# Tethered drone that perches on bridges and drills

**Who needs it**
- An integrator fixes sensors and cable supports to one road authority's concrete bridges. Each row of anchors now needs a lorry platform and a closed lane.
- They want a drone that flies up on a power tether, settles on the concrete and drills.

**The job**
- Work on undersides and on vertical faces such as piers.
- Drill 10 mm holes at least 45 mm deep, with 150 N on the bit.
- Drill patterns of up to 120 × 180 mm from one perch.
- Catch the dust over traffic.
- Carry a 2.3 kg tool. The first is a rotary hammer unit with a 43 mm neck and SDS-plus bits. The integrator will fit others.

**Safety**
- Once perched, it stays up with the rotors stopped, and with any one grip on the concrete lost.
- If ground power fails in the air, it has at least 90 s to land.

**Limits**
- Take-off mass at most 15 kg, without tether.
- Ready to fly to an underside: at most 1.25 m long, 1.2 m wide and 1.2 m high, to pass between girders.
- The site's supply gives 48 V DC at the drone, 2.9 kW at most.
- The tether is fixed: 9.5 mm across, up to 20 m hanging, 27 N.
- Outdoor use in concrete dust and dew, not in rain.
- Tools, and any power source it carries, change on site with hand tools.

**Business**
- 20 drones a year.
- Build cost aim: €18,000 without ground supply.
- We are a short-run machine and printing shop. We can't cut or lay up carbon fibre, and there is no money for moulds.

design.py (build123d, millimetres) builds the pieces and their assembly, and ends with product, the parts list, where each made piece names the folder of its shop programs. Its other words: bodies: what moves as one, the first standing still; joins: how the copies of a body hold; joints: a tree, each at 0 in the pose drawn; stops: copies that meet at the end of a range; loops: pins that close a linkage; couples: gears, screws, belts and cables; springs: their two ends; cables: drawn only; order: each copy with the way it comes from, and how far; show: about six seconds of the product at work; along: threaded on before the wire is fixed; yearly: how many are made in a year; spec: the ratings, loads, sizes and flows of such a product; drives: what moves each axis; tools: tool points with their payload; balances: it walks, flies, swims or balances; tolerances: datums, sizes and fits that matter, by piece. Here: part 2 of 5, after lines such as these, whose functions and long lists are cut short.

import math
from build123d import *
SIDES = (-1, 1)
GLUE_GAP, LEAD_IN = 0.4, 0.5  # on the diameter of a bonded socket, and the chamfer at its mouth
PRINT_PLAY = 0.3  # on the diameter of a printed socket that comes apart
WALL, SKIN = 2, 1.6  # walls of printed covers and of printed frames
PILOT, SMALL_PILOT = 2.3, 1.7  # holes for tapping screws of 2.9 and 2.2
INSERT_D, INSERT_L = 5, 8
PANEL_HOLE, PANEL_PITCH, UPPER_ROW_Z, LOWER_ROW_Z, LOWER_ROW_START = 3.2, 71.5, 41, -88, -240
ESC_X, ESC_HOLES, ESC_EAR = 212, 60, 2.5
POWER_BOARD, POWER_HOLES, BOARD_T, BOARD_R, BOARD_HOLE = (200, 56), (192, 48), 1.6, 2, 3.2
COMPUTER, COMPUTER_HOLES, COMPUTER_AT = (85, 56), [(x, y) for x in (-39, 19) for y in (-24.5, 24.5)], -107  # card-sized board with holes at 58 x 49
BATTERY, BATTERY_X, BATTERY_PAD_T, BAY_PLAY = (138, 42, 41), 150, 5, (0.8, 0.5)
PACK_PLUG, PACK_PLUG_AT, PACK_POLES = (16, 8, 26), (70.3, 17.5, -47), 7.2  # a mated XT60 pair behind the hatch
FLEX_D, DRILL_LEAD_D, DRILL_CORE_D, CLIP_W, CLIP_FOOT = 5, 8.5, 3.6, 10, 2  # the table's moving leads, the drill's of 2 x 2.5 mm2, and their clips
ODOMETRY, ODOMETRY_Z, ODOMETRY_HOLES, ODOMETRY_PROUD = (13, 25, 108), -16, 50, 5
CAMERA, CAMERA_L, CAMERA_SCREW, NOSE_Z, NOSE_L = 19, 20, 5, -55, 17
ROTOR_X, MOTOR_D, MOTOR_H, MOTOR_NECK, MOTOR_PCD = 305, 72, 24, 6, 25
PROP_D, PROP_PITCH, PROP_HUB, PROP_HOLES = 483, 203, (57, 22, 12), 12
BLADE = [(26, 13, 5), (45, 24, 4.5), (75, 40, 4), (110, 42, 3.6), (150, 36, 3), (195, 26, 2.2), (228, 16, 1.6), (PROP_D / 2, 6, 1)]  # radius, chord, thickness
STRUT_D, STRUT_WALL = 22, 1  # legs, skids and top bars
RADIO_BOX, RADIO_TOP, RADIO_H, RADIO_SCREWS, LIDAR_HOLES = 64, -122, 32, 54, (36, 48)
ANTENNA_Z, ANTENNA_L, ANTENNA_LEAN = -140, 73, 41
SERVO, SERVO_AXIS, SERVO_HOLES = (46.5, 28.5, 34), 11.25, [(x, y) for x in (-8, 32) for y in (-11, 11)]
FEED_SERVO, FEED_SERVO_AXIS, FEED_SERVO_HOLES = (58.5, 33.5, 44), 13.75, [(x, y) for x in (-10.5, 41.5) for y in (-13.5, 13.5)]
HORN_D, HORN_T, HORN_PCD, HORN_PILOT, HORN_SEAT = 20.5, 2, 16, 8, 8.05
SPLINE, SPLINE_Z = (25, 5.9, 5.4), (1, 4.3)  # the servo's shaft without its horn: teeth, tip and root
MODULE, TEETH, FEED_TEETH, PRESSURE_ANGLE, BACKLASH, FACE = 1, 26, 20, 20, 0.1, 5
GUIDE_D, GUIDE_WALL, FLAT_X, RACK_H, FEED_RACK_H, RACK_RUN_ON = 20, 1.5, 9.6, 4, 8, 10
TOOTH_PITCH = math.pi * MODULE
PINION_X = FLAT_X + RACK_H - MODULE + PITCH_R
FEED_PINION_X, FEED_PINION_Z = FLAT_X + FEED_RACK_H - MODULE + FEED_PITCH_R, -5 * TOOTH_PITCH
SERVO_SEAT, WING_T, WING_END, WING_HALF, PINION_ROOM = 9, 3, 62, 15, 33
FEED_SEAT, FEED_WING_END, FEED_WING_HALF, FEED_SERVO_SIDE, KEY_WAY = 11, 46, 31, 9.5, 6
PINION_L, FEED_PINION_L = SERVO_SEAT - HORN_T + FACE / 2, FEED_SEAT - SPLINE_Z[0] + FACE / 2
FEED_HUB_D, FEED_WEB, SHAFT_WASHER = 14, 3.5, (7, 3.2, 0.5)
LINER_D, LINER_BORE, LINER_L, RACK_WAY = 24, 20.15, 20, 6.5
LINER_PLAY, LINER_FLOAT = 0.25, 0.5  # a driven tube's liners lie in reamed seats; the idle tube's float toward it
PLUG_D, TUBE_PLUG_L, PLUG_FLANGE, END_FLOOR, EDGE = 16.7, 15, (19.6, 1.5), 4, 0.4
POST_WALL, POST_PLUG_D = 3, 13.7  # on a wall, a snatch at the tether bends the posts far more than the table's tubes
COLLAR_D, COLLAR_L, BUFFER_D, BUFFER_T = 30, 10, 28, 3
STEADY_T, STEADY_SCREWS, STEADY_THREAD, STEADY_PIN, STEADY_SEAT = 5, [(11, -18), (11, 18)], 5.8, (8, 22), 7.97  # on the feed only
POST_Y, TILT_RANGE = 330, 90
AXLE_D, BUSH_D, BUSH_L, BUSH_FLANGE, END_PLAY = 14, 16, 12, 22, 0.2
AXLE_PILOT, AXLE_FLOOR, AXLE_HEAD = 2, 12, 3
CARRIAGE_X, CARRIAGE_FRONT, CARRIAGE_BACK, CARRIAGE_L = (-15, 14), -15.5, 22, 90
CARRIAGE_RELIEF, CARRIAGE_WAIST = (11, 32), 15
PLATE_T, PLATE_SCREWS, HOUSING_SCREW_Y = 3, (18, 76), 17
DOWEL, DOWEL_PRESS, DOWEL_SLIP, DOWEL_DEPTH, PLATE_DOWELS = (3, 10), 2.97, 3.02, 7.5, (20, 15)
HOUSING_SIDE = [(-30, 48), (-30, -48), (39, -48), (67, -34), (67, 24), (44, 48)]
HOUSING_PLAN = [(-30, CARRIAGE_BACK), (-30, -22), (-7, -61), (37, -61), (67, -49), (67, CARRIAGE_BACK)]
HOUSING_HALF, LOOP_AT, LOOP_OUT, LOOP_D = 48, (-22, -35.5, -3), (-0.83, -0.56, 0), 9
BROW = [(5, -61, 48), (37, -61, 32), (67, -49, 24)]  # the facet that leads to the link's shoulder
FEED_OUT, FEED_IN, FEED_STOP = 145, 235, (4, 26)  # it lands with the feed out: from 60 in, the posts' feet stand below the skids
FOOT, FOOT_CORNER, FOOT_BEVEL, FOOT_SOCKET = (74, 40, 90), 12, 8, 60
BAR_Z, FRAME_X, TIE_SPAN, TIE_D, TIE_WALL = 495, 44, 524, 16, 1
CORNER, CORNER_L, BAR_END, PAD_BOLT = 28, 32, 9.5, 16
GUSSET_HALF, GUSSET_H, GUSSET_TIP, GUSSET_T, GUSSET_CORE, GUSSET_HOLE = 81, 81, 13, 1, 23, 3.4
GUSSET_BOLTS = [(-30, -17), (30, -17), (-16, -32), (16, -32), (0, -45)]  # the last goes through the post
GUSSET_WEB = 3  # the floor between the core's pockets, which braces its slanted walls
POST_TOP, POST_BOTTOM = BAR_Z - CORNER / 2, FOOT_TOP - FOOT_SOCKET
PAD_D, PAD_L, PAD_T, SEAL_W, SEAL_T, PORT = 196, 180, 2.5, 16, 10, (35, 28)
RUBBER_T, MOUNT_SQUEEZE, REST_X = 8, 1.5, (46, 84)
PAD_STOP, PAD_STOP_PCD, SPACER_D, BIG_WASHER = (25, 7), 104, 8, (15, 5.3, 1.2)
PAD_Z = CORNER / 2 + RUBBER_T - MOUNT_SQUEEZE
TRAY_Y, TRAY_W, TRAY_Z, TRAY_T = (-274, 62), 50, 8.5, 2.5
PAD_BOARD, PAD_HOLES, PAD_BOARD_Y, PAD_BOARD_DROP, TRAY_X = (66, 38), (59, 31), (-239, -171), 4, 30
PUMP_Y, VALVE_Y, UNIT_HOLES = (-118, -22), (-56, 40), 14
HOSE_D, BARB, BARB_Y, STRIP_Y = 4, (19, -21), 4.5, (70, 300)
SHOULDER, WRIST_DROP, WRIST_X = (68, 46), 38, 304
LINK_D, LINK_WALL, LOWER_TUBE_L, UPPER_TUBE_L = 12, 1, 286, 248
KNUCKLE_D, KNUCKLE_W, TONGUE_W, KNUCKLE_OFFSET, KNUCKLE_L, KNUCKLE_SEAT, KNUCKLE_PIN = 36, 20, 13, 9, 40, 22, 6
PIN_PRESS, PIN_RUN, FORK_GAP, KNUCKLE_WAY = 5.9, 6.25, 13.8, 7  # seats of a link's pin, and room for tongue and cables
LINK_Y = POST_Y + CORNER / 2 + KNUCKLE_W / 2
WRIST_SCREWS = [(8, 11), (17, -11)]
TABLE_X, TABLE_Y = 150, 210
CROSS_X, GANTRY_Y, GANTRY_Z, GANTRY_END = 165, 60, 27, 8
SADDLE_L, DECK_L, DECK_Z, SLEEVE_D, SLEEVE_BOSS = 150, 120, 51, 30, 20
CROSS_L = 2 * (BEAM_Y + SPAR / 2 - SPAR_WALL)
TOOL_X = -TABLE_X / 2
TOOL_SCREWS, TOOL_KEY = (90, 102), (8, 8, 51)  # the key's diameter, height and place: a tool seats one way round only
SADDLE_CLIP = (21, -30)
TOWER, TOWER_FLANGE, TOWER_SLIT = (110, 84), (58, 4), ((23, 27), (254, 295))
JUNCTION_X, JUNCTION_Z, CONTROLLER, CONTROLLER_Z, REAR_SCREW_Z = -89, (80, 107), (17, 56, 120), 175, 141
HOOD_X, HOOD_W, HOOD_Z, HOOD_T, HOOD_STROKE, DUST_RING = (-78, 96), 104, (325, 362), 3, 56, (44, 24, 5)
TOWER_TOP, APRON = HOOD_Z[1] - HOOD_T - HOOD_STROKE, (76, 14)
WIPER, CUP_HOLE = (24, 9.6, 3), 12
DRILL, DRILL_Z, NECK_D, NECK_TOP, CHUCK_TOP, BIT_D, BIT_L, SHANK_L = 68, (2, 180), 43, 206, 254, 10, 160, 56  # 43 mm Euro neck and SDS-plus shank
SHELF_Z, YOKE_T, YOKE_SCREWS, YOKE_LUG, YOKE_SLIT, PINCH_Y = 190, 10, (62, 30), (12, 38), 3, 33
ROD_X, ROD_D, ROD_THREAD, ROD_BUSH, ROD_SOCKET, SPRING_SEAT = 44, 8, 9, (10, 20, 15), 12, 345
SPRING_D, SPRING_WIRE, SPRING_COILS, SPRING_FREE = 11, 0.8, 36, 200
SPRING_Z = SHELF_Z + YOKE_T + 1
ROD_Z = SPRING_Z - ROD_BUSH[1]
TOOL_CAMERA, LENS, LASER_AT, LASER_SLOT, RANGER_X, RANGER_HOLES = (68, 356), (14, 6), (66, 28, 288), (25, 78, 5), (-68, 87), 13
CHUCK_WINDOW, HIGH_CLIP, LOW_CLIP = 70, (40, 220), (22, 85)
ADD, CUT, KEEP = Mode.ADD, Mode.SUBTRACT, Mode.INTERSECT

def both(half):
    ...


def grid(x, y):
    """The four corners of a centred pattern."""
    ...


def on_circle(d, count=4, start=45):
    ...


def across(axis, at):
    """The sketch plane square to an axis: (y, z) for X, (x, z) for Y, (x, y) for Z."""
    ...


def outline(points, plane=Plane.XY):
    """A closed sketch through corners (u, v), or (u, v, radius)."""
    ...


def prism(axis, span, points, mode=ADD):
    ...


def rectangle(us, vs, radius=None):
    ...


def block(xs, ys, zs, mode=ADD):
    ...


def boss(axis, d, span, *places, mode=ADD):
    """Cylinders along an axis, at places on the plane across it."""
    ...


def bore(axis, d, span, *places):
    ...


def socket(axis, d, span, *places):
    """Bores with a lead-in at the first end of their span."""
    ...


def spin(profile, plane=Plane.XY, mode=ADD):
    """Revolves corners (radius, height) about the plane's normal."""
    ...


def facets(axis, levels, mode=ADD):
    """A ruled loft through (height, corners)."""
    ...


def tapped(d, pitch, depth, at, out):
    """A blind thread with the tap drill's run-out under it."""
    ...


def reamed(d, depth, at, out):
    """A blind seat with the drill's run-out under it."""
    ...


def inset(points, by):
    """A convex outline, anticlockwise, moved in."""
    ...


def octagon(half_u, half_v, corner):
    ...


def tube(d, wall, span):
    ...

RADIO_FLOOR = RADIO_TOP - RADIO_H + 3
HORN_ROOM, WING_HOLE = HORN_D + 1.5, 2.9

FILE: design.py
# Slides. Their pieces are drawn about the guide tube, which runs along z, with the rack toward +x and the servo toward -y.

SERVO_PLACE = Plane((PINION_X, -SERVO_SEAT, 0), x_dir=(1, 0, 0), z_dir=(0, 1, 0)).location
WING_HOLES = [(PINION_X + x, z) for x, z in SERVO_HOLES]
FEED_SHAFT_PLACE = Pos(FEED_PINION_X - PINION_X, SERVO_SEAT - FEED_SEAT, FEED_PINION_Z) * SERVO_PLACE
FEED_WING_HOLES = [(FEED_PINION_X + x, FEED_PINION_Z + z) for z, x in FEED_SERVO_HOLES]  # the feed's servo lies along the post
FEED_TRAVEL, Y_TRAVEL, X_TRAVEL = (-FEED_OUT, FEED_IN), both(TABLE_Y / 2), (0, TABLE_X)
FEED_MESH = (-FEED_OUT + FEED_PINION_Z, FEED_IN - FEED_PINION_Z)  # the near pinion lies under the tilt axis, and the far one over it


def rack_gaps(travel):
    return range(math.floor((travel[0] - RACK_RUN_ON) / TOOTH_PITCH), math.ceil((travel[1] + RACK_RUN_ON) / TOOTH_PITCH) + 1)


def rack_ends(travel):
    gaps = rack_gaps(travel)
    return (round(gaps[0] * TOOTH_PITCH - 2), round(gaps[-1] * TOOTH_PITCH + 2))


def rack(travel, height=RACK_H):
    """Bonded on the flat of its guide tube, with a gap at z = 0"""
    top, slope = FLAT_X + height, math.tan(math.radians(PRESSURE_ANGLE))
    mouth, floor, root = TOOTH_PITCH / 4 + MODULE * slope, TOOTH_PITCH / 4 - 1.25 * MODULE * slope, top - 2.25 * MODULE
    start, end = rack_ends(travel)
    teeth = [(x, k * TOOTH_PITCH + z) for k in rack_gaps(travel) for x, z in ((top, -mouth), (root, -floor), (root, floor), (top, mouth))]
    with BuildPart() as bar:
        prism("Y", both(FACE / 2), [(FLAT_X, start), (top, start), *teeth, (top, end), (FLAT_X, end)])
    return bar.part


def make_feed_rack():
    return rack(FEED_MESH, FEED_RACK_H)


def make_cross_rack():
    return rack(Y_TRAVEL)


def make_gantry_rack():
    return rack(X_TRAVEL)


FLAT_CUTTER = 10


def flat_ends(travel):
    """Where the cutter that makes the rack's seat starts and stops."""
    start, end = rack_ends(travel)
    return (start + 4, end - 4)


def between_plugs(span):
    return (span[0] + PLUG_FLANGE[1], span[1] - PLUG_FLANGE[1])


def guide_tube(span, travel=None, holes=(), wall=GUIDE_WALL):
    with BuildPart() as guide:
        tube(GUIDE_D, wall, between_plugs(span))
        if travel:
            block((FLAT_X, GUIDE_D), both(FLAT_CUTTER / 2), flat_ends(travel), CUT)
            bore("X", FLAT_CUTTER, (FLAT_X, GUIDE_D), *[(0, z) for z in flat_ends(travel)])
        for d, z in holes:
            bore("Y", d, both(GUIDE_D), (0, z))
    return guide.part


POST_SPAN, CROSS_SPAN = (POST_BOTTOM, POST_TOP), both(CROSS_L / 2)
FEED_STOP_Z = HOUSING_HALF + FEED_IN + FEED_STOP[0] / 2  # a pin that stands out on the post's inner side
POST_HOLES = [(FEED_STOP[0], FEED_STOP_Z), (GUSSET_HOLE, BAR_Z + GUSSET_BOLTS[-1][1])]
GANTRY_SPAN = (-CROSS_X - GANTRY_END - TOOL_X, CROSS_X + GANTRY_END - TOOL_X)


def make_post():
    return guide_tube(POST_SPAN, FEED_MESH, POST_HOLES, POST_WALL)


def make_driven_cross_tube():
    return guide_tube(CROSS_SPAN, Y_TRAVEL)


def make_idle_cross_tube():
    return guide_tube(CROSS_SPAN)


def make_driven_gantry_tube():
    return guide_tube(GANTRY_SPAN, X_TRAVEL)


def make_idle_gantry_tube():
    return guide_tube(GANTRY_SPAN)


def ring_profile(outer, inner, length):
    """A turned ring with its four edges broken."""
    a, b = inner / 2, outer / 2
    return [(a + EDGE, 0), (b - EDGE, 0), (b, EDGE), (b, length - EDGE), (b - EDGE, length), (a + EDGE, length), (a, length - EDGE), (a, EDGE)]


PLUG_THREAD, PLUG_SHOULDER = 5, TUBE_PLUG_L - PLUG_FLANGE[1]
PLUG_HEAD = [(PLUG_FLANGE[0] / 2, PLUG_SHOULDER), (PLUG_FLANGE[0] / 2, TUBE_PLUG_L - EDGE), (PLUG_FLANGE[0] / 2 - EDGE, TUBE_PLUG_L)]


def end_plug(d):
    # Its flange stops on the tube's end, and passes through the liners
    r = PLUG_THREAD / 2
    with BuildPart() as plug:
        spin([(r, EDGE), (r + EDGE, 0), (d / 2 - EDGE, 0), (d / 2, EDGE), (d / 2, PLUG_SHOULDER), *PLUG_HEAD, (r + EDGE, TUBE_PLUG_L), (r, TUBE_PLUG_L - EDGE)])
    return plug.part


def make_tube_plug():
    return end_plug(PLUG_D)


def make_post_plug():
    return end_plug(POST_PLUG_D)


LINER_OUTSIDE, LINER_HOLE = LINER_D - 0.04, 3.2


def make_liner():
    # Slotted to pass the rack; a screw's tip locates it, and stays clear of the tube
    with BuildPart() as liner:
        spin(ring_profile(LINER_OUTSIDE, LINER_BORE, LINER_L))
        block((0, LINER_D), both(RACK_WAY / 2), (0, LINER_L), CUT)
        bore("Y", LINER_HOLE, (-LINER_D, 0), (0, LINER_L / 2))
    return liner.part


COLLAR_BORE = GUIDE_D + 0.2


def make_stop_collar():
    with BuildPart() as collar:
        spin(ring_profile(COLLAR_D, COLLAR_BORE, COLLAR_L))
        bore("X", 4, (-COLLAR_D, 0), (0, COLLAR_L / 2))
    return collar.part


def make_buffer():
    with BuildPart() as ring:
        boss("Z", BUFFER_D, (0, BUFFER_T))
        bore("Z", GUIDE_D + 0.4, (0, BUFFER_T))
    return ring.part


def pinion_teeth(count, length):
    """Involute teeth at the end of a pinion, the first on +x."""
    pitch = MODULE * count / 2
    base, root, tip = pitch * math.cos(math.radians(PRESSURE_ANGLE)), pitch - 1.25 * MODULE, pitch + MODULE
    involute = lambda r: math.tan(math.acos(base / max(r, base))) - math.acos(base / max(r, base))
    half = lambda r: (TOOTH_PITCH / 2 - BACKLASH) / (2 * pitch) + involute(pitch) - involute(r)
    point = lambda r, k, side: (r * math.cos(2 * math.pi * k / count + side * half(r)), r * math.sin(2 * math.pi * k / count + side * half(r)))
    with BuildSketch(Plane.XY.offset(length - FACE)) as teeth:
        with BuildLine():
            for k in range(count):
                for side in SIDES:
                    Line(point(root, k, side), point(base, k, side))
                    ThreePointArc(*(point(r, k, side) for r in (base, pitch, tip)))
                Line(point(tip, k, -1), point(tip, k, 1))
                Line(point(root, k, 1), point(root, k + 1, -1))
        make_face()
    return teeth.sketch


def make_pinion():
    with BuildPart() as pinion:
        boss("Z", HORN_D, (0, PINION_L - FACE))
        extrude(pinion_teeth(TEETH, PINION_L), amount=FACE, dir=(0, 0, 1))
        bore("Z", HORN_SEAT, (0, PINION_L))
        bore("Z", 2.4, (0, PINION_L), *on_circle(HORN_PCD))
    return pinion.part


def serration(play=0):
    count, tip, root = SPLINE
    return [corner for corners in zip(on_circle(tip + play, count, 0), on_circle(root + play, count, 180 / count)) for corner in corners]


SPLINE_PLAY = 0.05


def make_feed_pinion():
    # Sits on the servo's 25-tooth shaft in place of the horn; the steady's pin runs in its counterbore
    with BuildPart() as pinion:
        boss("Z", FEED_HUB_D, (0, FEED_PINION_L - FACE))
        extrude(pinion_teeth(FEED_TEETH, FEED_PINION_L), amount=FACE, dir=(0, 0, 1))
        prism("Z", (0, FEED_WEB), serration(SPLINE_PLAY), CUT)
        bore("Z", HORN_SEAT, (FEED_WEB, FEED_PINION_L))
    return pinion.part


def liner_middles(length):
    return both((length - LINER_L) / 2)


def carriage_outline():
    """Seen along the tilt axis: the guide block and the wing for the servo."""
    (left, right), end, half = CARRIAGE_X, CARRIAGE_L / 2, FEED_WING_HALF
    return [(left, -end), (right, -end), (right, -half, 7), (FEED_WING_END, -half, 4), (FEED_WING_END, half, 4), (right, half, 7), (right, end), (left, end)]


PLATE_THREAD, HOUSING_THREAD, CARRIAGE_DOWELS = 8.5, 8, grid(*PLATE_DOWELS)[::3]


def make_feed_carriage():
    wing, end = (-FEED_SEAT, WING_T - FEED_SEAT), CARRIAGE_L / 2
    with BuildPart() as carriage:
        block(CARRIAGE_X, (CARRIAGE_FRONT, CARRIAGE_BACK), both(end))
        prism("Y", wing, carriage_outline())
        for side in SIDES:
            block(CARRIAGE_X, (CARRIAGE_WAIST, CARRIAGE_BACK), [side * z for z in CARRIAGE_RELIEF], CUT)
        block((FEED_SERVO_SIDE, CARRIAGE_X[1]), (CARRIAGE_FRONT, wing[0]), both(end), CUT)
        bore("Y", HORN_ROOM, wing, (FEED_PINION_X, FEED_PINION_Z))
        bore("Y", WING_HOLE, wing, *FEED_WING_HOLES)
        bore("Y", KEY_WAY, (wing[1], CARRIAGE_WAIST), *FEED_WING_HOLES[::2])
        bore("Z", LINER_D, both(end))
        block((0, WING_HALF), both(RACK_WAY / 2), both(end), CUT)
        bore("Y", AXLE_D, (CARRIAGE_BACK - AXLE_PILOT, CARRIAGE_BACK))
        bore("Y", 5, (0, CARRIAGE_BACK))
        bore("Y", 3, (CARRIAGE_FRONT, 0), *[(0, z) for z in liner_middles(CARRIAGE_L)])
        for x, z in grid(*PLATE_SCREWS):
            tapped(4, 0.7, PLATE_THREAD, (x, CARRIAGE_BACK, z), (0, 1, 0))
        for x, z in CARRIAGE_DOWELS:
            reamed(DOWEL_PRESS, DOWEL_DEPTH, (x, CARRIAGE_BACK, z), (0, 1, 0))
        for side in SIDES:
            tapped(3, 0.5, HOUSING_THREAD, (0, HOUSING_SCREW_Y, side * end), (0, 0, side))
        for x, z in STEADY_SCREWS:
            tapped(3, 0.5, STEADY_THREAD, (x, CARRIAGE_WAIST, z), (0, 1, 0))
    return carriage.part


STEADY_AT = (FEED_PINION_X, -FEED_PINION_Z)


def make_pinion_steady():
    # Its pin runs, greased, in the pinion's bore, and takes the tooth load off the servo's shaft
    heel, crotch, inner, outer = 6, CARRIAGE_X[1] + 1, CARRIAGE_RELIEF[0] + 1, CARRIAGE_RELIEF[1] - 5
    fork, nose = [(heel, outer, 2), (heel, inner, 2), (crotch, inner, 1)], FEED_PINION_X + 9
    with BuildPart() as steady:
        prism("Z", (0, STEADY_T), [(crotch + 4, -outer, 4), (nose, 8, 4), (nose, outer, 8), *fork, *[(x, -y, r) for x, y, r in fork[::-1]]])
        bore("Z", 3.4, (0, STEADY_T), *STEADY_SCREWS)
        bore("Z", STEADY_SEAT, (0, STEADY_T), STEADY_AT)
    return steady.part


def housing_block(depth):
    """The faceted body of a post housing, so deep under its skin, open toward the beam."""
    plan = [(x, CARRIAGE_BACK if y > 0 else y) for x, y in inset(HOUSING_PLAN, depth)]
    chin, (a, b, c) = Vector(-0.29, 0.42, 0.86).normalized(), map(Vector, BROW)
    brow = (c - a).cross(b - a).normalized()
    with BuildPart(mode=Mode.PRIVATE) as body:
        prism("Z", both(CARRIAGE_L / 2 if depth else HOUSING_HALF), plan)
        prism("Y", both(2 * HOUSING_HALF), inset(HOUSING_SIDE, depth), KEEP)
        split(bisect_by=Plane(Vector(*HOUSING_PLAN[2], -HOUSING_HALF) + chin * depth, z_dir=chin))
        split(bisect_by=Plane(a + brow * depth, z_dir=brow))
    return body.part


def housing():
    add(housing_block(0))
    add(housing_block(WALL), mode=CUT)
    bore("Z", GUIDE_D + 1.5, both(HOUSING_HALF))
    block((0, FLAT_X + FEED_RACK_H + 1), both(RACK_WAY / 2), both(HOUSING_HALF), CUT)
    for side in SIDES:
        spin([(0, 0), (3.4, 0), (1.7, -1.7), (1.7, -4), (0, -4)], Plane((0, HOUSING_SCREW_Y, side * HOUSING_HALF), z_dir=(0, 0, side)), CUT)
    spin(rectangle((0, LOOP_D / 2 + 0.5), (-5, 2)), Plane(LOOP_AT, z_dir=LOOP_OUT), CUT)


def fork_slot(middle, pivot):
    """The room of a link's tongue, and the seat of its pin."""
    bore("Y", KNUCKLE_D + 0.8, [middle + y for y in both(FORK_GAP / 2)], pivot)
    bore("Y", PIN_PRESS, [middle + y for y in both(KNUCKLE_W / 2)], pivot)


def make_near_housing():
    middle, (x, z) = POST_Y - LINK_Y, SHOULDER
    fork = [middle + y for y in both(KNUCKLE_W / 2)]
    with BuildPart() as cover:
        housing()
        boss("Y", KNUCKLE_D, fork, SHOULDER)
        prism("Y", fork, [(x - 30, z + 1), (x - 2, z - 26), (x, z), (x - 12, z + 13)])
        fork_slot(middle, SHOULDER)
        block((x - 20, x - 9), [middle + y for y in both(5)], (z - 26, z), CUT)  # the link's cables
    return cover.part


def make_far_housing():
    with BuildPart() as cover:
        housing()
        mirror(about=Plane.XZ, mode=Mode.REPLACE)
    return cover.part


def make_post_foot():
    """The octagonal block on a post's lower end, hanging from z = 0."""
    width, depth, height = FOOT
    rim = [(x, z - height / 2) for x, z in octagon(width / 2, height / 2, FOOT_CORNER)]
    levels = lambda wall: [(side * y, inset(rim, by)) for side, y, by in (
        (-1, depth / 2 - wall, FOOT_BEVEL + 0.4 * wall), (-1, depth / 2 - FOOT_BEVEL - 0.4 * wall, wall), (1, depth / 2 - FOOT_BEVEL - 0.4 * wall, wall), (1, depth / 2 - wall, FOOT_BEVEL + 0.4 * wall))]
    with BuildPart() as foot:
        facets("Y", levels(0))
        facets("Y", levels(WALL), CUT)
        boss("Z", GUIDE_D + 3.6, (-FOOT_SOCKET - END_FLOOR, -1))
        boss("Z", 16, (1 - height, -FOOT_SOCKET))
        socket("Z", GUIDE_D + GLUE_GAP, (0, -FOOT_SOCKET))
        bore("Z", 5.5, (-height, 0))
        bore("Z", 11, (-height, -FOOT_SOCKET - END_FLOOR))
        bore("Y", 8, (0, depth), *[(x, -height + 22) for x in both(18)])  # powder and rain run out here
    return foot.part


def slide_sleeve(length, driven):
    """The printed body of a table slide, with a way for the rack and a wing for the servo if it is driven."""
    with BuildPart(mode=Mode.PRIVATE) as sleeve:
        boss("Z", SLEEVE_D, both(length / 2))
        boss("Y", 8, (-SLEEVE_BOSS, 0), *[(0, z) for z in liner_middles(length)])
        if driven:
            block((0, FLAT_X + RACK_H + 3), both(RACK_WAY / 2 + WALL), both(length / 2))
            prism("Y", (-SERVO_SEAT, WING_T - SERVO_SEAT), [(6, -36), (WING_END + 1, -WING_HALF - 4), (WING_END + 1, WING_HALF + 4), (6, 36)])
            for side in SIDES:
                prism("Z", sorted((side * (WING_HALF + 2), side * (WING_HALF + 4))), [(6, -SERVO_SEAT), (WING_END, -SERVO_SEAT), (WING_END, -4), (6, 10)])
    return sleeve.part


def sleeve_room(length, driven):
    with BuildPart(mode=Mode.PRIVATE) as room:
        boss("Z", GUIDE_D + 2, both(length / 2))
        for z in liner_middles(length):
            if driven:
                boss("Z", LINER_D, (z - LINER_L / 2, z + LINER_L / 2))
            else:
                with BuildSketch(across("Z", z)):
                    SlotCenterToCenter(2 * LINER_FLOAT, LINER_D + LINER_PLAY)
                extrude(amount=LINER_L / 2, both=True)
            boss("Y", PILOT, (-SLEEVE_BOSS, 0), (0, z))
        if driven:
            block((0, FLAT_X + RACK_H + 1), both(RACK_WAY / 2), both(length / 2))
            boss("Y", PINION_ROOM, (WING_T - SERVO_SEAT, SLEEVE_D / 2), (PINION_X, 0))
            boss("Y", HORN_ROOM, (-SERVO_SEAT, 0), (PINION_X, 0))
            boss("Y", WING_HOLE, (-SERVO_SEAT, WING_T - SERVO_SEAT), *WING_HOLES)
    return room.part


SOCKET_FACE = TABLE_X / 2 + DECK_L / 2 + BUFFER_T - CROSS_X


def saddle(driven):
    """Runs on a cross tube and carries the ends of both gantry tubes. They are bonded in the driven one; the idle one comes off"""
    sockets = [(GANTRY_Z, z) for z in both(GANTRY_Y)]
    with BuildPart() as part:
        add(slide_sleeve(SADDLE_L, driven))
        boss("X", GUIDE_D + 6, (SOCKET_FACE, GANTRY_END + END_FLOOR), *sockets)
        for z in both(GANTRY_Y):
            prism("Z", (z - 9, z + 9), [(SOCKET_FACE + 4, GANTRY_Z), (SOCKET_FACE + 4, 17), (-10, 4), (10, 4), (10, GANTRY_Z)])
        if driven:
            boss("Y", 10, (0, SADDLE_CLIP[0]), (0, SADDLE_CLIP[1]))
            bore("Y", PILOT, (SADDLE_CLIP[0] - 8.5, SADDLE_CLIP[0]), (0, SADDLE_CLIP[1]))
        add(sleeve_room(SADDLE_L, driven), mode=CUT)
        socket("X", GUIDE_D + (GLUE_GAP if driven else PRINT_PLAY), (SOCKET_FACE, GANTRY_END), *sockets)
        bore("X", 5.5, (0, GANTRY_END + END_FLOOR), *sockets)
    return part.part


def make_driven_saddle():
    return saddle(True)


def make_idle_saddle():
    return saddle(False)


# The far gantry tube has the rack.
DECK_SLEEVES = [Plane((0, side * GANTRY_Y, GANTRY_Z), x_dir=(0, side, 0), z_dir=(side, 0, 0)).location for side in SIDES]


def make_tool_carriage():
    """The deck on which tools are exchanged: a spigot, a key and four inserts"""
    screws, inside = grid(*TOOL_SCREWS), [size / 2 - WALL - 0.3 for size in TOWER]
    key_r, key_h = TOOL_KEY[0] / 2, TOOL_KEY[1]
    with BuildPart() as carriage:
        block(both(DECK_L / 2), both(GANTRY_Y), (DECK_Z - 4, DECK_Z))
        for x in both(DECK_L / 2 - 1.5):
            block((x - 1.5, x + 1.5), both(GANTRY_Y), (GANTRY_Z, DECK_Z - 1))
        for side in SIDES:
            block(both(DECK_L / 2), (side * (GANTRY_Y - 3), side * GANTRY_Y), (GANTRY_Z, DECK_Z - 1))
        boss("Z", 11, (DECK_Z - 12, DECK_Z), *screws)
        spin([(0, 0), (key_r, 0), (key_r, key_h - 1), (key_r - 1, key_h), (0, key_h)], Plane((0, TOOL_KEY[2], DECK_Z)))
        prism("Z", (DECK_Z, DECK_Z + 3), rectangle(both(inside[0]), both(inside[1]), 6))
        prism("Z", (GANTRY_Z, DECK_Z + 3), rectangle(both(inside[0] - 3), both(inside[1] - 3), 5), CUT)
        for place, driven in zip(DECK_SLEEVES, (False, True)):
            add(place * slide_sleeve(DECK_L, driven))
            add(place * sleeve_room(DECK_L, driven), mode=CUT)
        bore("Z", INSERT_D, (DECK_Z - INSERT_L - 2, DECK_Z), *screws)
    return carriage.part


# Pad frame

def gusset_outline():
    top = -STRUT_D / 2
    return [(-GUSSET_HALF, top), (-GUSSET_TIP, -GUSSET_H), (GUSSET_TIP, -GUSSET_H), (GUSSET_HALF, top)]


def make_gusset_core():
    """Joins a post to its top bar, about the bar's axis."""
    depth, corners = both(GUSSET_CORE / 2), gusset_outline()
    with BuildPart() as core:
        prism("Y", depth, corners)
        for side in SIDES:
            for pocket in ((depth[0], -GUSSET_WEB / 2), (GUSSET_WEB / 2, depth[1])):
                prism("Y", pocket, [(side * (GUSSET_TIP - 0.5), -14), (side * (GUSSET_HALF - 6), -14), (side * (GUSSET_TIP - 0.5), 4 - GUSSET_H)], CUT)
        block(both(GUSSET_HALF - 2), both(8), (-STRUT_D / 2 - 1, -6))
        boss("Y", 9, depth, *GUSSET_BOLTS)
        boss("X", STRUT_D + 3.6, both(12))
        boss("Z", BIG_WASHER[0] + 1, (0, CORNER / 2))
        bore("X", STRUT_D + GLUE_GAP, both(GUSSET_HALF))
        block(both(GUSSET_HALF), (depth[1], CORNER), (-CORNER, -9), CUT)
        socket("Z", GUIDE_D + GLUE_GAP, (-GUSSET_H, -CORNER / 2))
        bore("Z", SPACER_D + 0.3, both(CORNER))
        bore("Y", GUSSET_HOLE, depth, *GUSSET_BOLTS)
    return core.part


def make_gusset_plate():
    with BuildPart() as plate:
        prism("Z", (0, GUSSET_T), [(*corner, 1) for corner in gusset_outline()])
        bore("Z", GUSSET_HOLE, (0, GUSSET_T), *GUSSET_BOLTS)
    return plate.part


BAR_SPAN = [FRAME_X + x for x in both(TIE_SPAN / 2 - BAR_END)]
BAR_HOLES = [(SPACER_D + 0.2, 0), *((5.5, FRAME_X + x) for x in both(TIE_SPAN / 2 - PAD_BOLT))]
TIE_L = 2 * POST_Y + CORNER


def make_top_bar():
    with BuildPart() as bar:
        tube(STRUT_D, STRUT_WALL, BAR_SPAN)
        for d, z in BAR_HOLES:
            bore("Y", d, both(STRUT_D), (0, z))
    return bar.part


def make_cross_tie():
    with BuildPart() as tie:
        tube(TIE_D, TIE_WALL, both(TIE_L / 2))
    return tie.part


def make_frame_corner():
    """About the tie's axis, with the bar toward +x."""
    half = CORNER / 2
    with BuildPart() as corner:
        prism("Y", both(half), [(-12, -half, 11), (CORNER_L, -half), (CORNER_L, half), (-12, half, 11)])
        chamfer(corner.faces().sort_by(Axis.X)[-1].edges(), 1.5)
        socket("Y", TIE_D + GLUE_GAP, both(half))
        socket("X", STRUT_D + GLUE_GAP, (CORNER_L, BAR_END))
        bore("Z", 5.5, both(half), (PAD_BOLT, 0))
        bore("Y", SMALL_PILOT, (half - 8, half), *WRIST_SCREWS)
    return corner.part


def pad_outline(depth=0):
    """A disc with two flats."""
    with BuildSketch() as pad:
        Circle(PAD_D / 2 - depth)
        Rectangle(PAD_L - 2 * depth, PAD_D, mode=KEEP)
        fillet(pad.vertices(), 6)
    return pad.sketch


def make_pad_plate():
    with BuildPart() as plate:
        extrude(pad_outline(), amount=PAD_T)
        bore("Z", 5.5, (0, PAD_T))
        bore("Z", 5, (0, PAD_T), PORT)
    return plate.part


def make_pad_seal():
    with BuildPart() as seal:
        extrude(pad_outline(1), amount=SEAL_T)
        extrude(pad_outline(1 + SEAL_W), amount=SEAL_T, mode=CUT)
    return seal.part


def make_pad_stop():
    # Bears on the concrete when the seal is squeezed by a third
    with BuildPart() as stop:
        boss("Z", PAD_STOP[0], (0, PAD_STOP[1]))
    return stop.part


def make_pad_mount():
    """Lets the pad settle on an uneven face. Squeezed by the bolt, it keeps the bolt's seal tight."""
    with BuildPart() as mount:
        boss("Z", CORNER - 2, (0, RUBBER_T))
        bore("Z", 6, (0, RUBBER_T))
    return mount.part


def make_pad_rest():
    """Sits astride the top bar and keeps the pad level and square to it."""
    with BuildPart() as rest:
        prism("Z", both(RUBBER_T / 2), rectangle(both(9), (5, PAD_Z)))
        bore("Z", STRUT_D, both(RUBBER_T / 2))
    return rest.part


def make_pump_tray():
    """About the right tie's axis: pumps, valves and both pad boards hang under it."""
    top, posts = TRAY_Z + TRAY_T, [(TRAY_X + x, middle + y) for middle in PAD_BOARD_Y for y, x in grid(*PAD_HOLES)]
    with BuildPart() as tray:
        prism("Z", (TRAY_Z, top), rectangle((0, TRAY_W), TRAY_Y, 3))
        for y in (TRAY_Y[0] + 8, sum(TRAY_Y) / 2, TRAY_Y[1] - 8):
            boss("Y", TIE_D + 4.5, (y - 8, y + 8))
        boss("Z", 6.5, (TRAY_Z - PAD_BOARD_DROP, top + 2), *posts)
        bore("Y", TIE_D + GLUE_GAP, TRAY_Y)
        bore("Z", PILOT, (TRAY_Z - PAD_BOARD_DROP, top + 2), *posts)
        bore("Z", 3.4, (TRAY_Z, top), *[(TRAY_X + x, y) for y in PUMP_Y + VALVE_Y for x in both(UNIT_HOLES / 2)])
    return tray.part


# Side link. A knuckle is drawn about its pin, with its tube toward +x and above.

def knuckle(width, gap):
    half = KNUCKLE_D / 2
    sides = [KNUCKLE_OFFSET + z for z in both(9.5)]
    prism("X", (10, KNUCKLE_L), rectangle(both(KNUCKLE_W / 2), sides, 3))
    bore("Y", KNUCKLE_D + 0.8, both(KNUCKLE_W))
    boss("Y", KNUCKLE_D, both(width / 2))
    prism("Y", both(width / 2), [(0, 0), (KNUCKLE_SEAT, sides[0] + 3), (KNUCKLE_SEAT, sides[1] - 3), (3, half - 0.3)])
    bore("Y", KNUCKLE_D + 0.8, both(gap / 2))
    block((0, 13), both(gap / 2), (0, KNUCKLE_D), CUT)
    socket("X", LINK_D + GLUE_GAP, (KNUCKLE_L, KNUCKLE_SEAT), (0, KNUCKLE_OFFSET))
    bore("X", KNUCKLE_WAY - 0.4, (0, KNUCKLE_SEAT), (0, KNUCKLE_OFFSET))


def make_link_tongue():
    with BuildPart() as tongue:
        knuckle(TONGUE_W, KNUCKLE_WAY)
        bore("Y", PIN_RUN, both(KNUCKLE_W))
    return tongue.part


def make_link_fork():
    with BuildPart() as fork:
        knuckle(KNUCKLE_W, FORK_GAP)
        bore("Y", PIN_PRESS, both(KNUCKLE_W))
    return fork.part

TIE_X = [FRAME_X + x for x in both(TIE_SPAN / 2)]
BRACKET_SCREWS = [(TIE_X[1] - x - WRIST_X, WRIST_DROP + z) for x, z in WRIST_SCREWS]


def make_wrist_bracket():
    """The link's upper fork, on the face of a frame corner; it closes the cross tie's end."""
    half, width = KNUCKLE_D / 2, both(KNUCKLE_W / 2)
    with BuildPart() as bracket:
        boss("Y", KNUCKLE_D, width)
        prism("Y", width, [(-half, 0), (13, 12), (-1, 28), (-1, WRIST_DROP + 15, 2), (-half - 1, WRIST_DROP + 15, 2)])
        boss("Y", TIE_D + 2, (width[1] - 2.5, width[1]), (TIE_X[1] - WRIST_X, WRIST_DROP))
        fork_slot(0, (0, 0))
        block((-KNUCKLE_D, 0), both(FORK_GAP / 2), (0, 10), CUT)
        bore("Y", 2.5, width, *BRACKET_SCREWS)
        bore("Y", 4.8, (width[0], width[1] - 3), *BRACKET_SCREWS)
    return bracket.part


def link_tube(length):
    with BuildPart() as link:
        tube(LINK_D, LINK_WALL, (0, length))
    return link.part


def make_lower_link_tube():
    return link_tube(LOWER_TUBE_L)


def make_upper_link_tube():
    return link_tube(UPPER_TUBE_L)


# Tool. Its pieces are drawn about the drill's axis.

YOKE_HOLES, ROD_PLACES = grid(*YOKE_SCREWS), [(x, 0) for x in both(ROD_X)]
LASER_PLAY, LASER_GRIP, LASER_LUGS, LASER_SLIT, LASER_PINCH = 0.1, 20, 12, 2, 11.5  # a slit clamp: its play, height, width over the lugs, slit, and the screw from its axis
CONTROLLER_HOLES = [(side * 20, CONTROLLER_Z + side * 52) for side in SIDES]
LASER_PLACES = [(LASER_AT[0], y) for y in both(LASER_AT[1])]
LASER_D, LASER_L, TOWER_LEADS, DRILL_ENTRY = 12, 36, [(20, 100), (20, 170)], (-72, 91)
LASER_FOOT = LASER_AT[2] - LASER_L
LASER_SCREW_Z = LASER_FOOT + LASER_GRIP / 2
LASER_TURNS = [Rot(0, 0, math.degrees(math.atan2(y, x))) for x, y in LASER_PLACES]  # their two lines cross on the bit's axis
TOWER_CLIPS = [*[Plane((side * HIGH_CLIP[0], side * TOWER[1] / 2, HIGH_CLIP[1]), x_dir=(side, 0, 0), z_dir=(0, side, 0)).location for side in SIDES],
               Plane((TOWER[0] / 2, *LOW_CLIP), x_dir=(0, 1, 0), z_dir=(1, 0, 0)).location]


def make_tool_tower():
    x, y = (size / 2 for size in TOWER)
    with BuildPart() as tower:
        prism("Z", (DECK_Z, TOWER_TOP), rectangle(both(x), both(y), 8))
        prism("Z", (DECK_Z, DECK_Z + TOWER_FLANGE[1]), rectangle(both(x), both(TOWER_FLANGE[0]), 6))
        prism("X", (JUNCTION_X, -x), rectangle(both(20), JUNCTION_Z, 3))
        for heights in ((DECK_Z, SHELF_Z - 4), (SHELF_Z, TOWER_TOP)):
            prism("Z", heights, rectangle(both(x - WALL), both(y - WALL), 6), CUT)
        block((JUNCTION_X + WALL, WALL - x), both(18), (JUNCTION_Z[0] + WALL, JUNCTION_Z[1] - WALL), CUT)
        bore("Z", 16, JUNCTION_Z, (JUNCTION_X + 14, 0))
        bore("Y", DRILL_LEAD_D + 0.5, (-20, -18), DRILL_ENTRY)
        bore("X", 4, (JUNCTION_X, JUNCTION_X + WALL), *[(y, sum(JUNCTION_Z) / 2) for y in both(6)])  # a cable tie holds the leads here
        bore("Z", 4.5, (DECK_Z, DECK_Z + TOWER_FLANGE[1]), *grid(*TOOL_SCREWS))
        bore("Z", TOOL_KEY[0] + 1, (DECK_Z, DECK_Z + TOWER_FLANGE[1]), (0, TOOL_KEY[2]))
        with Locations(*[clip * Pos(0, 0, -4) for clip in TOWER_CLIPS]):
            Cylinder(3.5, 8)
            Cylinder(PILOT / 2, 8, mode=CUT)
        # shelf for the drill's yoke
        boss("Z", 10, (SHELF_Z - INSERT_L - 1, SHELF_Z), *YOKE_HOLES)
        bore("Z", INSERT_D, (SHELF_Z - INSERT_L - 1, SHELF_Z), *YOKE_HOLES)
        bore("Z", NECK_D + 1, (SHELF_Z - 4, SHELF_Z))
        bore("Z", ROD_BUSH[0] + 0.6, (SHELF_Z - 4, SHELF_Z), *ROD_PLACES)
        bore("X", 9, (x - 8, x), (PINCH_Y, SHELF_Z + YOKE_T / 2 + 0.5))
        boss("Y", 12, (1 - y, -DRILL / 2), (0, REAR_SCREW_Z))
        bore("Y", 4.5, (-y, 0), (0, REAR_SCREW_Z))
        boss("X", 7, (1 - x, 7 - x), *CONTROLLER_HOLES)
        bore("X", PILOT, (-x, 7 - x), *CONTROLLER_HOLES)
        prism("X", (-x, WALL - x), rectangle(both(20), [CONTROLLER_Z + z for z in both(20)], 5), CUT)  # leads of drill and sensors
        bore("X", 12, (x - WALL, x), *TOWER_LEADS)
        prism("Y", both(y), rectangle(*TOWER_SLIT, 1.5), CUT)
        prism("Y", (0, y), rectangle(both(CHUCK_WINDOW / 2), (NECK_TOP, CHUCK_TOP - 4), 6), CUT)  # two fingers pinch the chuck's sleeve
        for z in range(70, 130, 12):  # the drill's cooling air
            prism("Y", (0, y), rectangle(both(28), (z, z + 6), 2), CUT)
        # each laser stands on a shoulder in a slit clamp, and is turned until its line meets the bit
        clamp = (LASER_FOOT - WALL, LASER_FOOT + LASER_GRIP)
        boss("Z", LASER_D + LASER_PLAY + 2 * WALL, clamp, *LASER_PLACES)
        for u, v in LASER_PLACES:
            block((x - 1, u), (v - 3, v + 3), clamp)
            prism("Y", [v + dy for dy in both(LASER_LUGS / 2)], rectangle((u, u + LASER_PINCH + 4.5), [LASER_SCREW_Z + z for z in both(7)], 3))
            block((u, u + 2 * LASER_D), [v + dy for dy in both(LASER_SLIT / 2)], clamp, CUT)
            bore("Y", 3.4, [v + dy for dy in both(LASER_LUGS / 2)], (u + LASER_PINCH, LASER_SCREW_Z))
        socket("Z", LASER_D + LASER_PLAY, (clamp[1], LASER_FOOT), *LASER_PLACES)
        bore("Z", LASER_D - 3, clamp, *LASER_PLACES)
    return tower.part


YOKE_BORE = NECK_D + 0.02


def yoke_outline():
    lug, top = YOKE_LUG
    side = [(lug, -28, 6), (36, -21, 6), (52, -8, 4), (52, 8, 4), (36, 21, 6), (lug, 25, 3.5), (lug, top, 2)]
    return side + [(-x, y, r) for x, y, r in side[::-1]]


def make_drill_yoke():
    # A split collar on the drill's 43 mm Euro neck; it also guides the hood
    height = (0, YOKE_T)
    with BuildPart() as yoke:
        prism("Z", height, yoke_outline())
        bore("Z", YOKE_BORE, height)
        block(both(YOKE_SLIT / 2), (0, YOKE_LUG[1]), height, CUT)
        bore("Z", ROD_BUSH[0], height, *ROD_PLACES)
        bore("Z", 4.5, height, *YOKE_HOLES)
        bore("X", 4.5, (0, YOKE_LUG[0]), (PINCH_Y, YOKE_T / 2))
        bore("X", 4, (-YOKE_LUG[0], 0), (PINCH_Y, YOKE_T / 2))
    return yoke.part


def make_dust_hood():
    """The flat head of the tool. It meets the concrete first, and slides down over the tower as the bit goes in."""
    (bottom, top), ceiling, floor = HOOD_Z, HOOD_Z[1] - HOOD_T, HOOD_Z[0] + WIPER[2]
    (camera_x, camera_z), half, (slot_from, slot_to, slot_w) = TOOL_CAMERA, CAMERA / 2 + 0.15, LASER_SLOT
    with BuildPart() as hood:
        prism("Z", HOOD_Z, rectangle(HOOD_X, both(HOOD_W / 2), 8))
        chamfer(hood.faces().sort_by(Axis.Z)[-1].edges(), 1.5)
        prism("Z", (bottom, ceiling), rectangle((HOOD_X[0] + WALL, HOOD_X[1] - WALL), both(HOOD_W / 2 - WALL), 6), CUT)
        for side in SIDES:  # aprons keep fingers from the bit
            prism("Y", sorted((side * HOOD_W / 2, side * (HOOD_W / 2 - WALL))), [(*corner, 3) if corner[1] < bottom else corner for corner in rectangle(both(APRON[0] / 2), (bottom - APRON[1], bottom))])
        # the cup holds the dust of five holes, and is sucked out through its mouth
        boss("Z", DUST_RING[0], (floor, ceiling))
        bore("Z", DUST_RING[0] - 2 * WALL, (floor + WALL, ceiling))
        bore("Z", DUST_RING[1], (ceiling, top))
        bore("Z", CUP_HOLE, (floor, ceiling))
        boss("Z", 14, (SPRING_SEAT, ceiling), *ROD_PLACES)
        bore("Z", ROD_D + 0.25, (SPRING_SEAT, SPRING_SEAT + ROD_SOCKET), *ROD_PLACES)
        for x, y in ROD_PLACES:
            spin([(0, 0), (4.5, 0), (2.25, -2.25), (2.25, -6), (0, -6)], Plane((x, y, top)), CUT)
        for turn in LASER_TURNS:  # the lasers' fans reach the axis through these slots
            extrude(outline(rectangle((slot_from, slot_to), both(slot_w / 2), 2), Plane(turn * Pos(0, 0, ceiling))), amount=HOOD_T, dir=(0, 0, 1), mode=CUT)
        # the camera's lens lies flush, and its screw is reached from the far side
        block([camera_x + x for x in both(half + WALL)], both(half + 2.5), (camera_z - 12, ceiling))
        block([camera_x + x for x in both(half)], both(half), (bottom, camera_z), CUT)
        bore("Z", LENS[0] + 0.5, (camera_z, top), (camera_x, 0))
        bore("Y", 2.4, (0, CAMERA), (camera_x, camera_z - CAMERA_SCREW))
        bore("Y", 5, (CAMERA, HOOD_W), (camera_x, camera_z - CAMERA_SCREW))
        bore("Z", 6, (ceiling, top), *[(x, 0) for x in RANGER_X])
        bore("Z", 2.4, (ceiling, top), *[(x, y) for x in RANGER_X for y in both(RANGER_HOLES / 2)])
        for x in HOOD_X:
            bore("X", 7, (x - WALL, x + WALL), (0, ceiling - 4))
    return hood.part


ROD_L, ROD_R = SPRING_SEAT + ROD_SOCKET - ROD_Z, ROD_D / 2 - 0.025


def make_hood_rod():
    with BuildPart() as rod:
        boss("Z", 2 * ROD_R, (0, ROD_L))
        chamfer(rod.edges().filter_by(GeomType.CIRCLE), EDGE)
        tapped(4, 0.7, ROD_THREAD, (0, 0, ROD_L), (0, 0, 1))
        tapped(4, 0.7, ROD_THREAD, (0, 0, 0), (0, 0, -1))
    return rod.part


def make_hood_spring():
    with BuildPart() as spring:
        tube(SPRING_D, SPRING_WIRE, (0, SPRING_SEAT - SPRING_Z))
    return spring.part


def make_dust_ring():
    with BuildPart() as ring:
        boss("Z", DUST_RING[0], (0, DUST_RING[2]))
        bore("Z", DUST_RING[1], (0, DUST_RING[2]))
    return ring.part


def make_dust_wiper():
    # Closes the cup's floor round the bit
    with BuildPart() as wiper:
        boss("Z", WIPER[0], (0, WIPER[2]))
        bore("Z", WIPER[1], (0, WIPER[2]))
    return wiper.part


# Bought units

def make_motor_stator():
    """Hangs from z = 0: mounting base and wound core."""
    with BuildPart() as stator:
        spin([(4, 0), (MOTOR_D / 2 - 4, 0), (MOTOR_D / 2 - 2, -2), (MOTOR_D / 2 - 2, -4), (17, -4), (17, -5), (31, -5), (31, -20), (4, -20)])
        bore("Z", 3, (-6.5, 0), *on_circle(MOTOR_PCD))
    return stator.part


def make_motor_rotor():
    neck = -MOTOR_H - MOTOR_NECK
    with BuildPart() as rotor:
        spin([(0, -1), (3.97, -1), (3.97, -20.1), (8, -20.1), (8, -21), (31.4, -21), (31.4, -4.5), (MOTOR_D / 2, -4.5), (MOTOR_D / 2, 1 - MOTOR_H), (MOTOR_D / 2 - 1, -MOTOR_H),
              (11, -MOTOR_H), (11, neck), (1.98, neck), (1.98, neck - 3), (0, neck - 3)])
        bore("Z", 3, (neck, neck + 8), *[(0, y) for y in both(PROP_HOLES / 2)])
        bore("Z", 11, (-MOTOR_H, -21), *on_circle(46, 6, 0))
    return rotor.part


def propeller(hand):
    """Two folding blades, spread, between the plates of their hub. Hand 1 lifts when it turns anticlockwise, seen from above."""
    length, width, height = PROP_HUB
    pivots = [(x, 0) for x in both(length / 2 - 8)]
    with BuildPart() as prop:
        for top in (0, 3 - height):
            prism("Z", (top - 3, top), rectangle(both(length / 2), both(width / 2), 9))
        boss("Z", 20, (-height, 0))
        boss("Z", 14, (-height, 0), *pivots)
        boss("Z", 6, (-height - 2, 1.5), *pivots)
        sections = []
        for radius, chord, thickness in BLADE:
            pitch = math.degrees(math.atan(PROP_PITCH / (2 * math.pi * radius))) * min(1, (radius / BLADE[2][0]) ** 2)
            with BuildSketch(Plane.YZ.offset(radius), mode=Mode.PRIVATE) as section:
                with Locations((0, -height / 2)):
                    Ellipse(chord / 2, thickness / 2, rotation=pitch)
            sections.append(section.sketch)
        blade = loft(sections, mode=Mode.PRIVATE)
        with PolarLocations(0, len(pivots)):
            add(blade if hand > 0 else blade.mirror(Plane.XZ))
        bore("Z", 4, (-height, 0))
        bore("Z", 3.2, (-height, 0), *[(0, y) for y in both(PROP_HOLES / 2)])
    return prop.part


def make_anticlockwise_propeller():
    return propeller(1)


def make_clockwise_propeller():
    return propeller(-1)


def make_speed_controller():
    with BuildPart() as esc:
        prism("Z", (0, ESC_EAR), rectangle(both(ESC_HOLES / 2 + 4), both(14), 3))
        block(both(ESC_HOLES / 2 - 5), both(14), (0, 14))
        for y in range(-10, 11, 5):
            block(both(ESC_HOLES / 2), (y - 1.5, y + 1.5), (10, 14), CUT)
        bore("Z", PANEL_HOLE, (0, ESC_EAR), *[(x, 0) for x in both(ESC_HOLES / 2)])
    return esc.part


def servo_case(size, axis, holes):
    length, width, depth = size
    with BuildPart() as case:
        prism("Z", (-depth, 0), rectangle((-axis, length - axis), both(width / 2), 2))
        bore("Z", 20.1, (-4, 0))
        bore("Z", 2.5, (-5, 0), *holes)
    return case.part


def make_servo_case():
    return servo_case(SERVO, SERVO_AXIS, SERVO_HOLES)


def make_feed_servo_case():
    return servo_case(FEED_SERVO, FEED_SERVO_AXIS, FEED_SERVO_HOLES)


def make_servo_horn():
    with BuildPart() as horn:
        spin([(0, -3.95), (10, -3.95), (10, 0.1), (HORN_D / 2, 0.1), (HORN_D / 2, HORN_T), (HORN_PILOT / 2, HORN_T), (HORN_PILOT / 2, HORN_T + 1.5), (HORN_PILOT / 2 - 0.4, HORN_T + 1.9), (0, HORN_T + 1.9)])
        bore("Z", 2, (HORN_T - 4.5, HORN_T), *on_circle(HORN_PCD))
    return horn.part


def make_servo_shaft():
    with BuildPart() as shaft:
        spin([(0, -3.95), (10, -3.95), (10, 0.1), (5, 0.1), (5, SPLINE_Z[0]), (0, SPLINE_Z[0])])
        prism("Z", SPLINE_Z, serration())
        bore("Z", 3, (SPLINE_Z[1] - 6.5, SPLINE_Z[1]))
    return shaft.part


def make_battery_plug():
    with BuildPart() as plug:
        Box(*PACK_PLUG)
        chamfer(plug.edges().filter_by(Axis.Z).group_by(Axis.X)[0], 2)
    return plug.part


def make_battery():
    with BuildPart() as pack:
        Box(*BATTERY)
        fillet(pack.edges().filter_by(Axis.X), 3)
    return pack.part


def make_computer():
    end, side = (size / 2 for size in COMPUTER)
    with BuildPart() as computer:
        prism("Z", (0, BOARD_T), rectangle(both(end), both(side), 3))
        block((-32, 15), both(20), (0, 24))
        for y in range(-15, 16, 6):
            block((-32, 15), (y - 2, y + 2), (14, 24), CUT)
        block((23, end + 2), both(side - 2), (0, 16))
        block((-end, 6 - end), both(8), (0, 7))
        bore("Z", 2.7, (0, BOARD_T), *COMPUTER_HOLES)
    return computer.part


def make_flight_controller():
    with BuildPart() as controller:
        prism("Z", (0, 14), rectangle(both(18), both(18), 3))
    return controller.part


def make_receiver():
    """Its antenna socket is at the origin"""
    with BuildPart() as receiver:
        block((-16, 0), both(13), (RADIO_FLOOR - ANTENNA_Z, 7))
        bore("X", 6, (-7, 0))
    return receiver.part


def make_antenna():
    with BuildPart() as antenna:
        boss("X", 6, (-8, 0))
        boss("X", 9, (0, 11))
        with Locations((11, 0, 0)):
            Sphere(4.8)
        spin([(0, 0), (3.6, 0), (2.5, ANTENNA_L - 1), (1.5, ANTENNA_L), (0, ANTENNA_L)], Plane((11, 0, 0), z_dir=(math.sin(math.radians(ANTENNA_LEAN)), 0, math.cos(math.radians(ANTENNA_LEAN)))))
    return antenna.part


LIDAR, LIDAR_H, LIDAR_PLUG = 65, 39, (52, -26)


def make_lidar():
    """Hangs from z = 0, with cooling fins on two sides and its angled plug."""
    with BuildPart() as lidar:
        prism("Z", (-LIDAR_H, 0), rectangle(both(LIDAR / 2), both(LIDAR / 2), 6))
        for x in range(-21, 22, 7):
            for side in SIDES:
                block((x - 2, x + 2), (side * 28, side * LIDAR), (-LIDAR_H + 7, -4), CUT)
        boss("X", 12, (0, LIDAR_PLUG[0]), (0, LIDAR_PLUG[1]))
        boss("Y", 14, (-26, 7), LIDAR_PLUG)
        bore("Z", 3, (-6, 0), *grid(*LIDAR_HOLES))
    return lidar.part


def make_lidar_window():
    with BuildPart() as dome:
        with Locations((0, 0, 1)):
            Sphere(22)
        block(both(23), both(23), (0, 24), CUT)
    return dome.part


def make_odometry_camera():
    """Its back is on x = 0."""
    depth, width, height = ODOMETRY
    screws = [(0, z) for z in both(ODOMETRY_HOLES / 2)]
    with BuildPart() as camera:
        prism("X", (0, depth), rectangle(both(width / 2), both(height / 2), 4))
        bore("X", 13, (depth - 1, depth), *[(0, z) for z in both(40)])
        bore("X", 3, (0, 4), *screws)
    return camera.part


def make_camera():
    """Looks along z from its front face."""
    with BuildPart() as camera:
        block(both(CAMERA / 2), both(CAMERA / 2), (-CAMERA_L, 0))
        spin([(0, 0), (LENS[0] / 2, 0), (LENS[0] / 2, LENS[1]), (5.5, LENS[1]), (5, LENS[1] - 1), (0, LENS[1] - 0.5)])
        for side in SIDES:
            bore("Y", 2, (side * (CAMERA / 2 - 4.5), side * CAMERA), (0, -CAMERA_SCREW))
    return camera.part


def make_line_laser():
    with BuildPart() as laser:
        boss("Z", LASER_D, (-LASER_L, 0))
        block(both(4), both(1), (-1, 0), CUT)
    return laser.part


def make_range_sensor():
    with BuildPart() as sensor:
        block(both(6), both(9), (-8, 0))
        bore("Z", 2, (-4.5, 0), *[(0, y) for y in both(RANGER_HOLES / 2)])
    return sensor.part


def make_drill_case():
    with BuildPart() as case:
        prism("Z", DRILL_Z, rectangle(both(DRILL / 2), both(DRILL / 2), 22))
        chamfer(case.edges().group_by(Axis.Z)[0] + case.edges().group_by(Axis.Z)[-1], 4)
        spin([(0, DRILL_Z[1]), (NECK_D / 2, DRILL_Z[1]), (NECK_D / 2, NECK_TOP - 1), (NECK_D / 2 - 1, NECK_TOP), (0, NECK_TOP)])
        bore("Z", 20.06, (NECK_TOP - 24, NECK_TOP))
        bore("Y", 4, (-DRILL / 2, 10 - DRILL / 2), (0, REAR_SCREW_Z))
    return case.part


BIT_Z = CHUCK_TOP - 50


def make_drill_chuck():
    with BuildPart() as chuck:
        spin([(0, NECK_TOP - 23.95), (10, NECK_TOP - 23.95), (10, NECK_TOP + 0.5), (17, NECK_TOP + 0.5), (17, CHUCK_TOP - 16), (11, CHUCK_TOP), (BIT_D / 2, CHUCK_TOP), (BIT_D / 2, BIT_Z), (0, BIT_Z)])
        for side in SIDES:  # the keys and the sprung locking balls of the SDS-plus socket
            block((side * 3.5, side * 6), both(1.4), (BIT_Z, BIT_Z + 28))
        with Locations(*[(0, y, BIT_Z + 10) for y in both(BIT_D / 2 + 1.8)]):
            Sphere(2.5)
    return chuck.part


def make_drill_bit():
    with BuildPart() as bit:
        spin([(0, 0), (BIT_D / 2, 0), (BIT_D / 2, BIT_L - 2.5), (0, BIT_L)])
        for side in SIDES:
            block((side * 3.4, side * 6), both(1.5), (0, 32), CUT)
            block(both(3), (side * 4.2, side * 6), (8.2, 28), CUT)
        with BuildSketch(Plane.XY.offset(SHANK_L), mode=Mode.PRIVATE) as flutes:
            with Locations(*[(0, y) for y in both(4.6)]):
                Circle(2.8)
        for flute in flutes.sketch.faces():
            add(Solid.extrude_linear_with_rotation(flute, (0, 0, SHANK_L), (0, 0, BIT_L - SHANK_L + 1), 720), mode=CUT)
    return bit.part


def make_drill_controller():
    """Its back is on x = 0."""
    depth, width, height = CONTROLLER
    screws = [(y, z - CONTROLLER_Z) for y, z in CONTROLLER_HOLES]
    with BuildPart() as controller:
        prism("X", (-depth, 0), rectangle(both(width / 2), both(height / 2), 2))
        for y in range(-12, 13, 6):
            block((-depth, 5 - depth), (y - 1.5, y + 1.5), both(height / 2), CUT)
        bore("X", PANEL_HOLE, (-depth, 0), *screws)
        bore("X", 7, (-depth, -3), *screws)
    return controller.part


def make_vacuum_pump():
    """Hangs from z = 0 by its head, with the motor toward +y. The inlet is the barb next to the motor; the other blows off."""
    with BuildPart() as pump:
        prism("Y", both(10), rectangle(both(13), (-26, 0), 3))
        boss("Y", 24, (10, 46), (0, -13))
        boss("X", 3, (0, BARB[0]), *[(y, BARB[1]) for y in both(BARB_Y)])
        bore("Z", 3, (-7, 0), *[(x, 0) for x in both(UNIT_HOLES / 2)])
    return pump.part


def make_vent_valve():
    """The four barbs of its base share one gallery, which the valve opens to the air through a filter."""
    with BuildPart() as valve:
        block(both(15), both(7.5), (-24, 0))
        boss("X", 3, both(BARB[0]), *[(y, BARB[1]) for y in both(BARB_Y)])
        boss("Y", 7, (0, 12), (0, -10))
        bore("Z", 3, (-7, 0), *[(x, 0) for x in both(UNIT_HOLES / 2)])
    return valve.part


ELBOW_DROP, ELBOW_L = 9, 15


def make_hose_elbow():
    with BuildPart() as elbow:
        boss("Z", 5, (0, 4))
        prism("Z", (-4, 0), on_circle(9.2, 6, 0))
        boss("Z", 8, (-ELBOW_DROP - 5, -4))
        boss("X", 9, (0, ELBOW_L), (0, -ELBOW_DROP))
        bore("Z", 2.5, (-ELBOW_DROP, 4))
        bore("X", 2.5, (-1.5, ELBOW_L), (0, -ELBOW_DROP))
    return elbow.part


def make_light_strip():
    """Follows the underside of the tie."""
    with BuildPart() as strip:
        prism("Y", STRIP_Y, rectangle(both(5), (-TIE_D / 2 - 3, -5), 1))
        bore("Y", TIE_D, STRIP_Y)
    return strip.part


def make_skid_cap():
    """Pushed on the end of a skid, which points to +x; ribbed underneath."""
    with BuildPart() as cap:
        spin([(0, 10), (5, 9.5), (11, 5), (14, -2), (14, -32), (STRUT_D / 2 - 0.3, -32), (STRUT_D / 2 - 0.3, 0), (0, 0)], Plane.YZ)
        for x in (-29, -20.5, -12, -3.5):
            prism("Y", both(8), [(x - 3, -11.3), (x - 2, -17), (x + 2, -17), (x + 3, -11.3)])
    return cap.part


def make_tie_cap():
    with BuildPart() as cap:
        spin([(0, 2.5), (6, 2), (TIE_D / 2, 0.8), (TIE_D / 2, 0), (TIE_D / 2 - TIE_WALL + 0.15, 0), (TIE_D / 2 - TIE_WALL + 0.15, -10), (5.5, -10), (5.5, 0), (0, 0)])
    return cap.part


def make_eye_bolt():
    with BuildPart() as eye:
        spin([(0, -17), (2, -17), (2, 0), (4.5, 0), (4.5, 1.5), (2, 3.5), (0, 3.5)])
        with Locations((0, 0, 9.5)):
            Torus(6.2, 1.3, rotation=(90, 0, 0))
    return eye.part
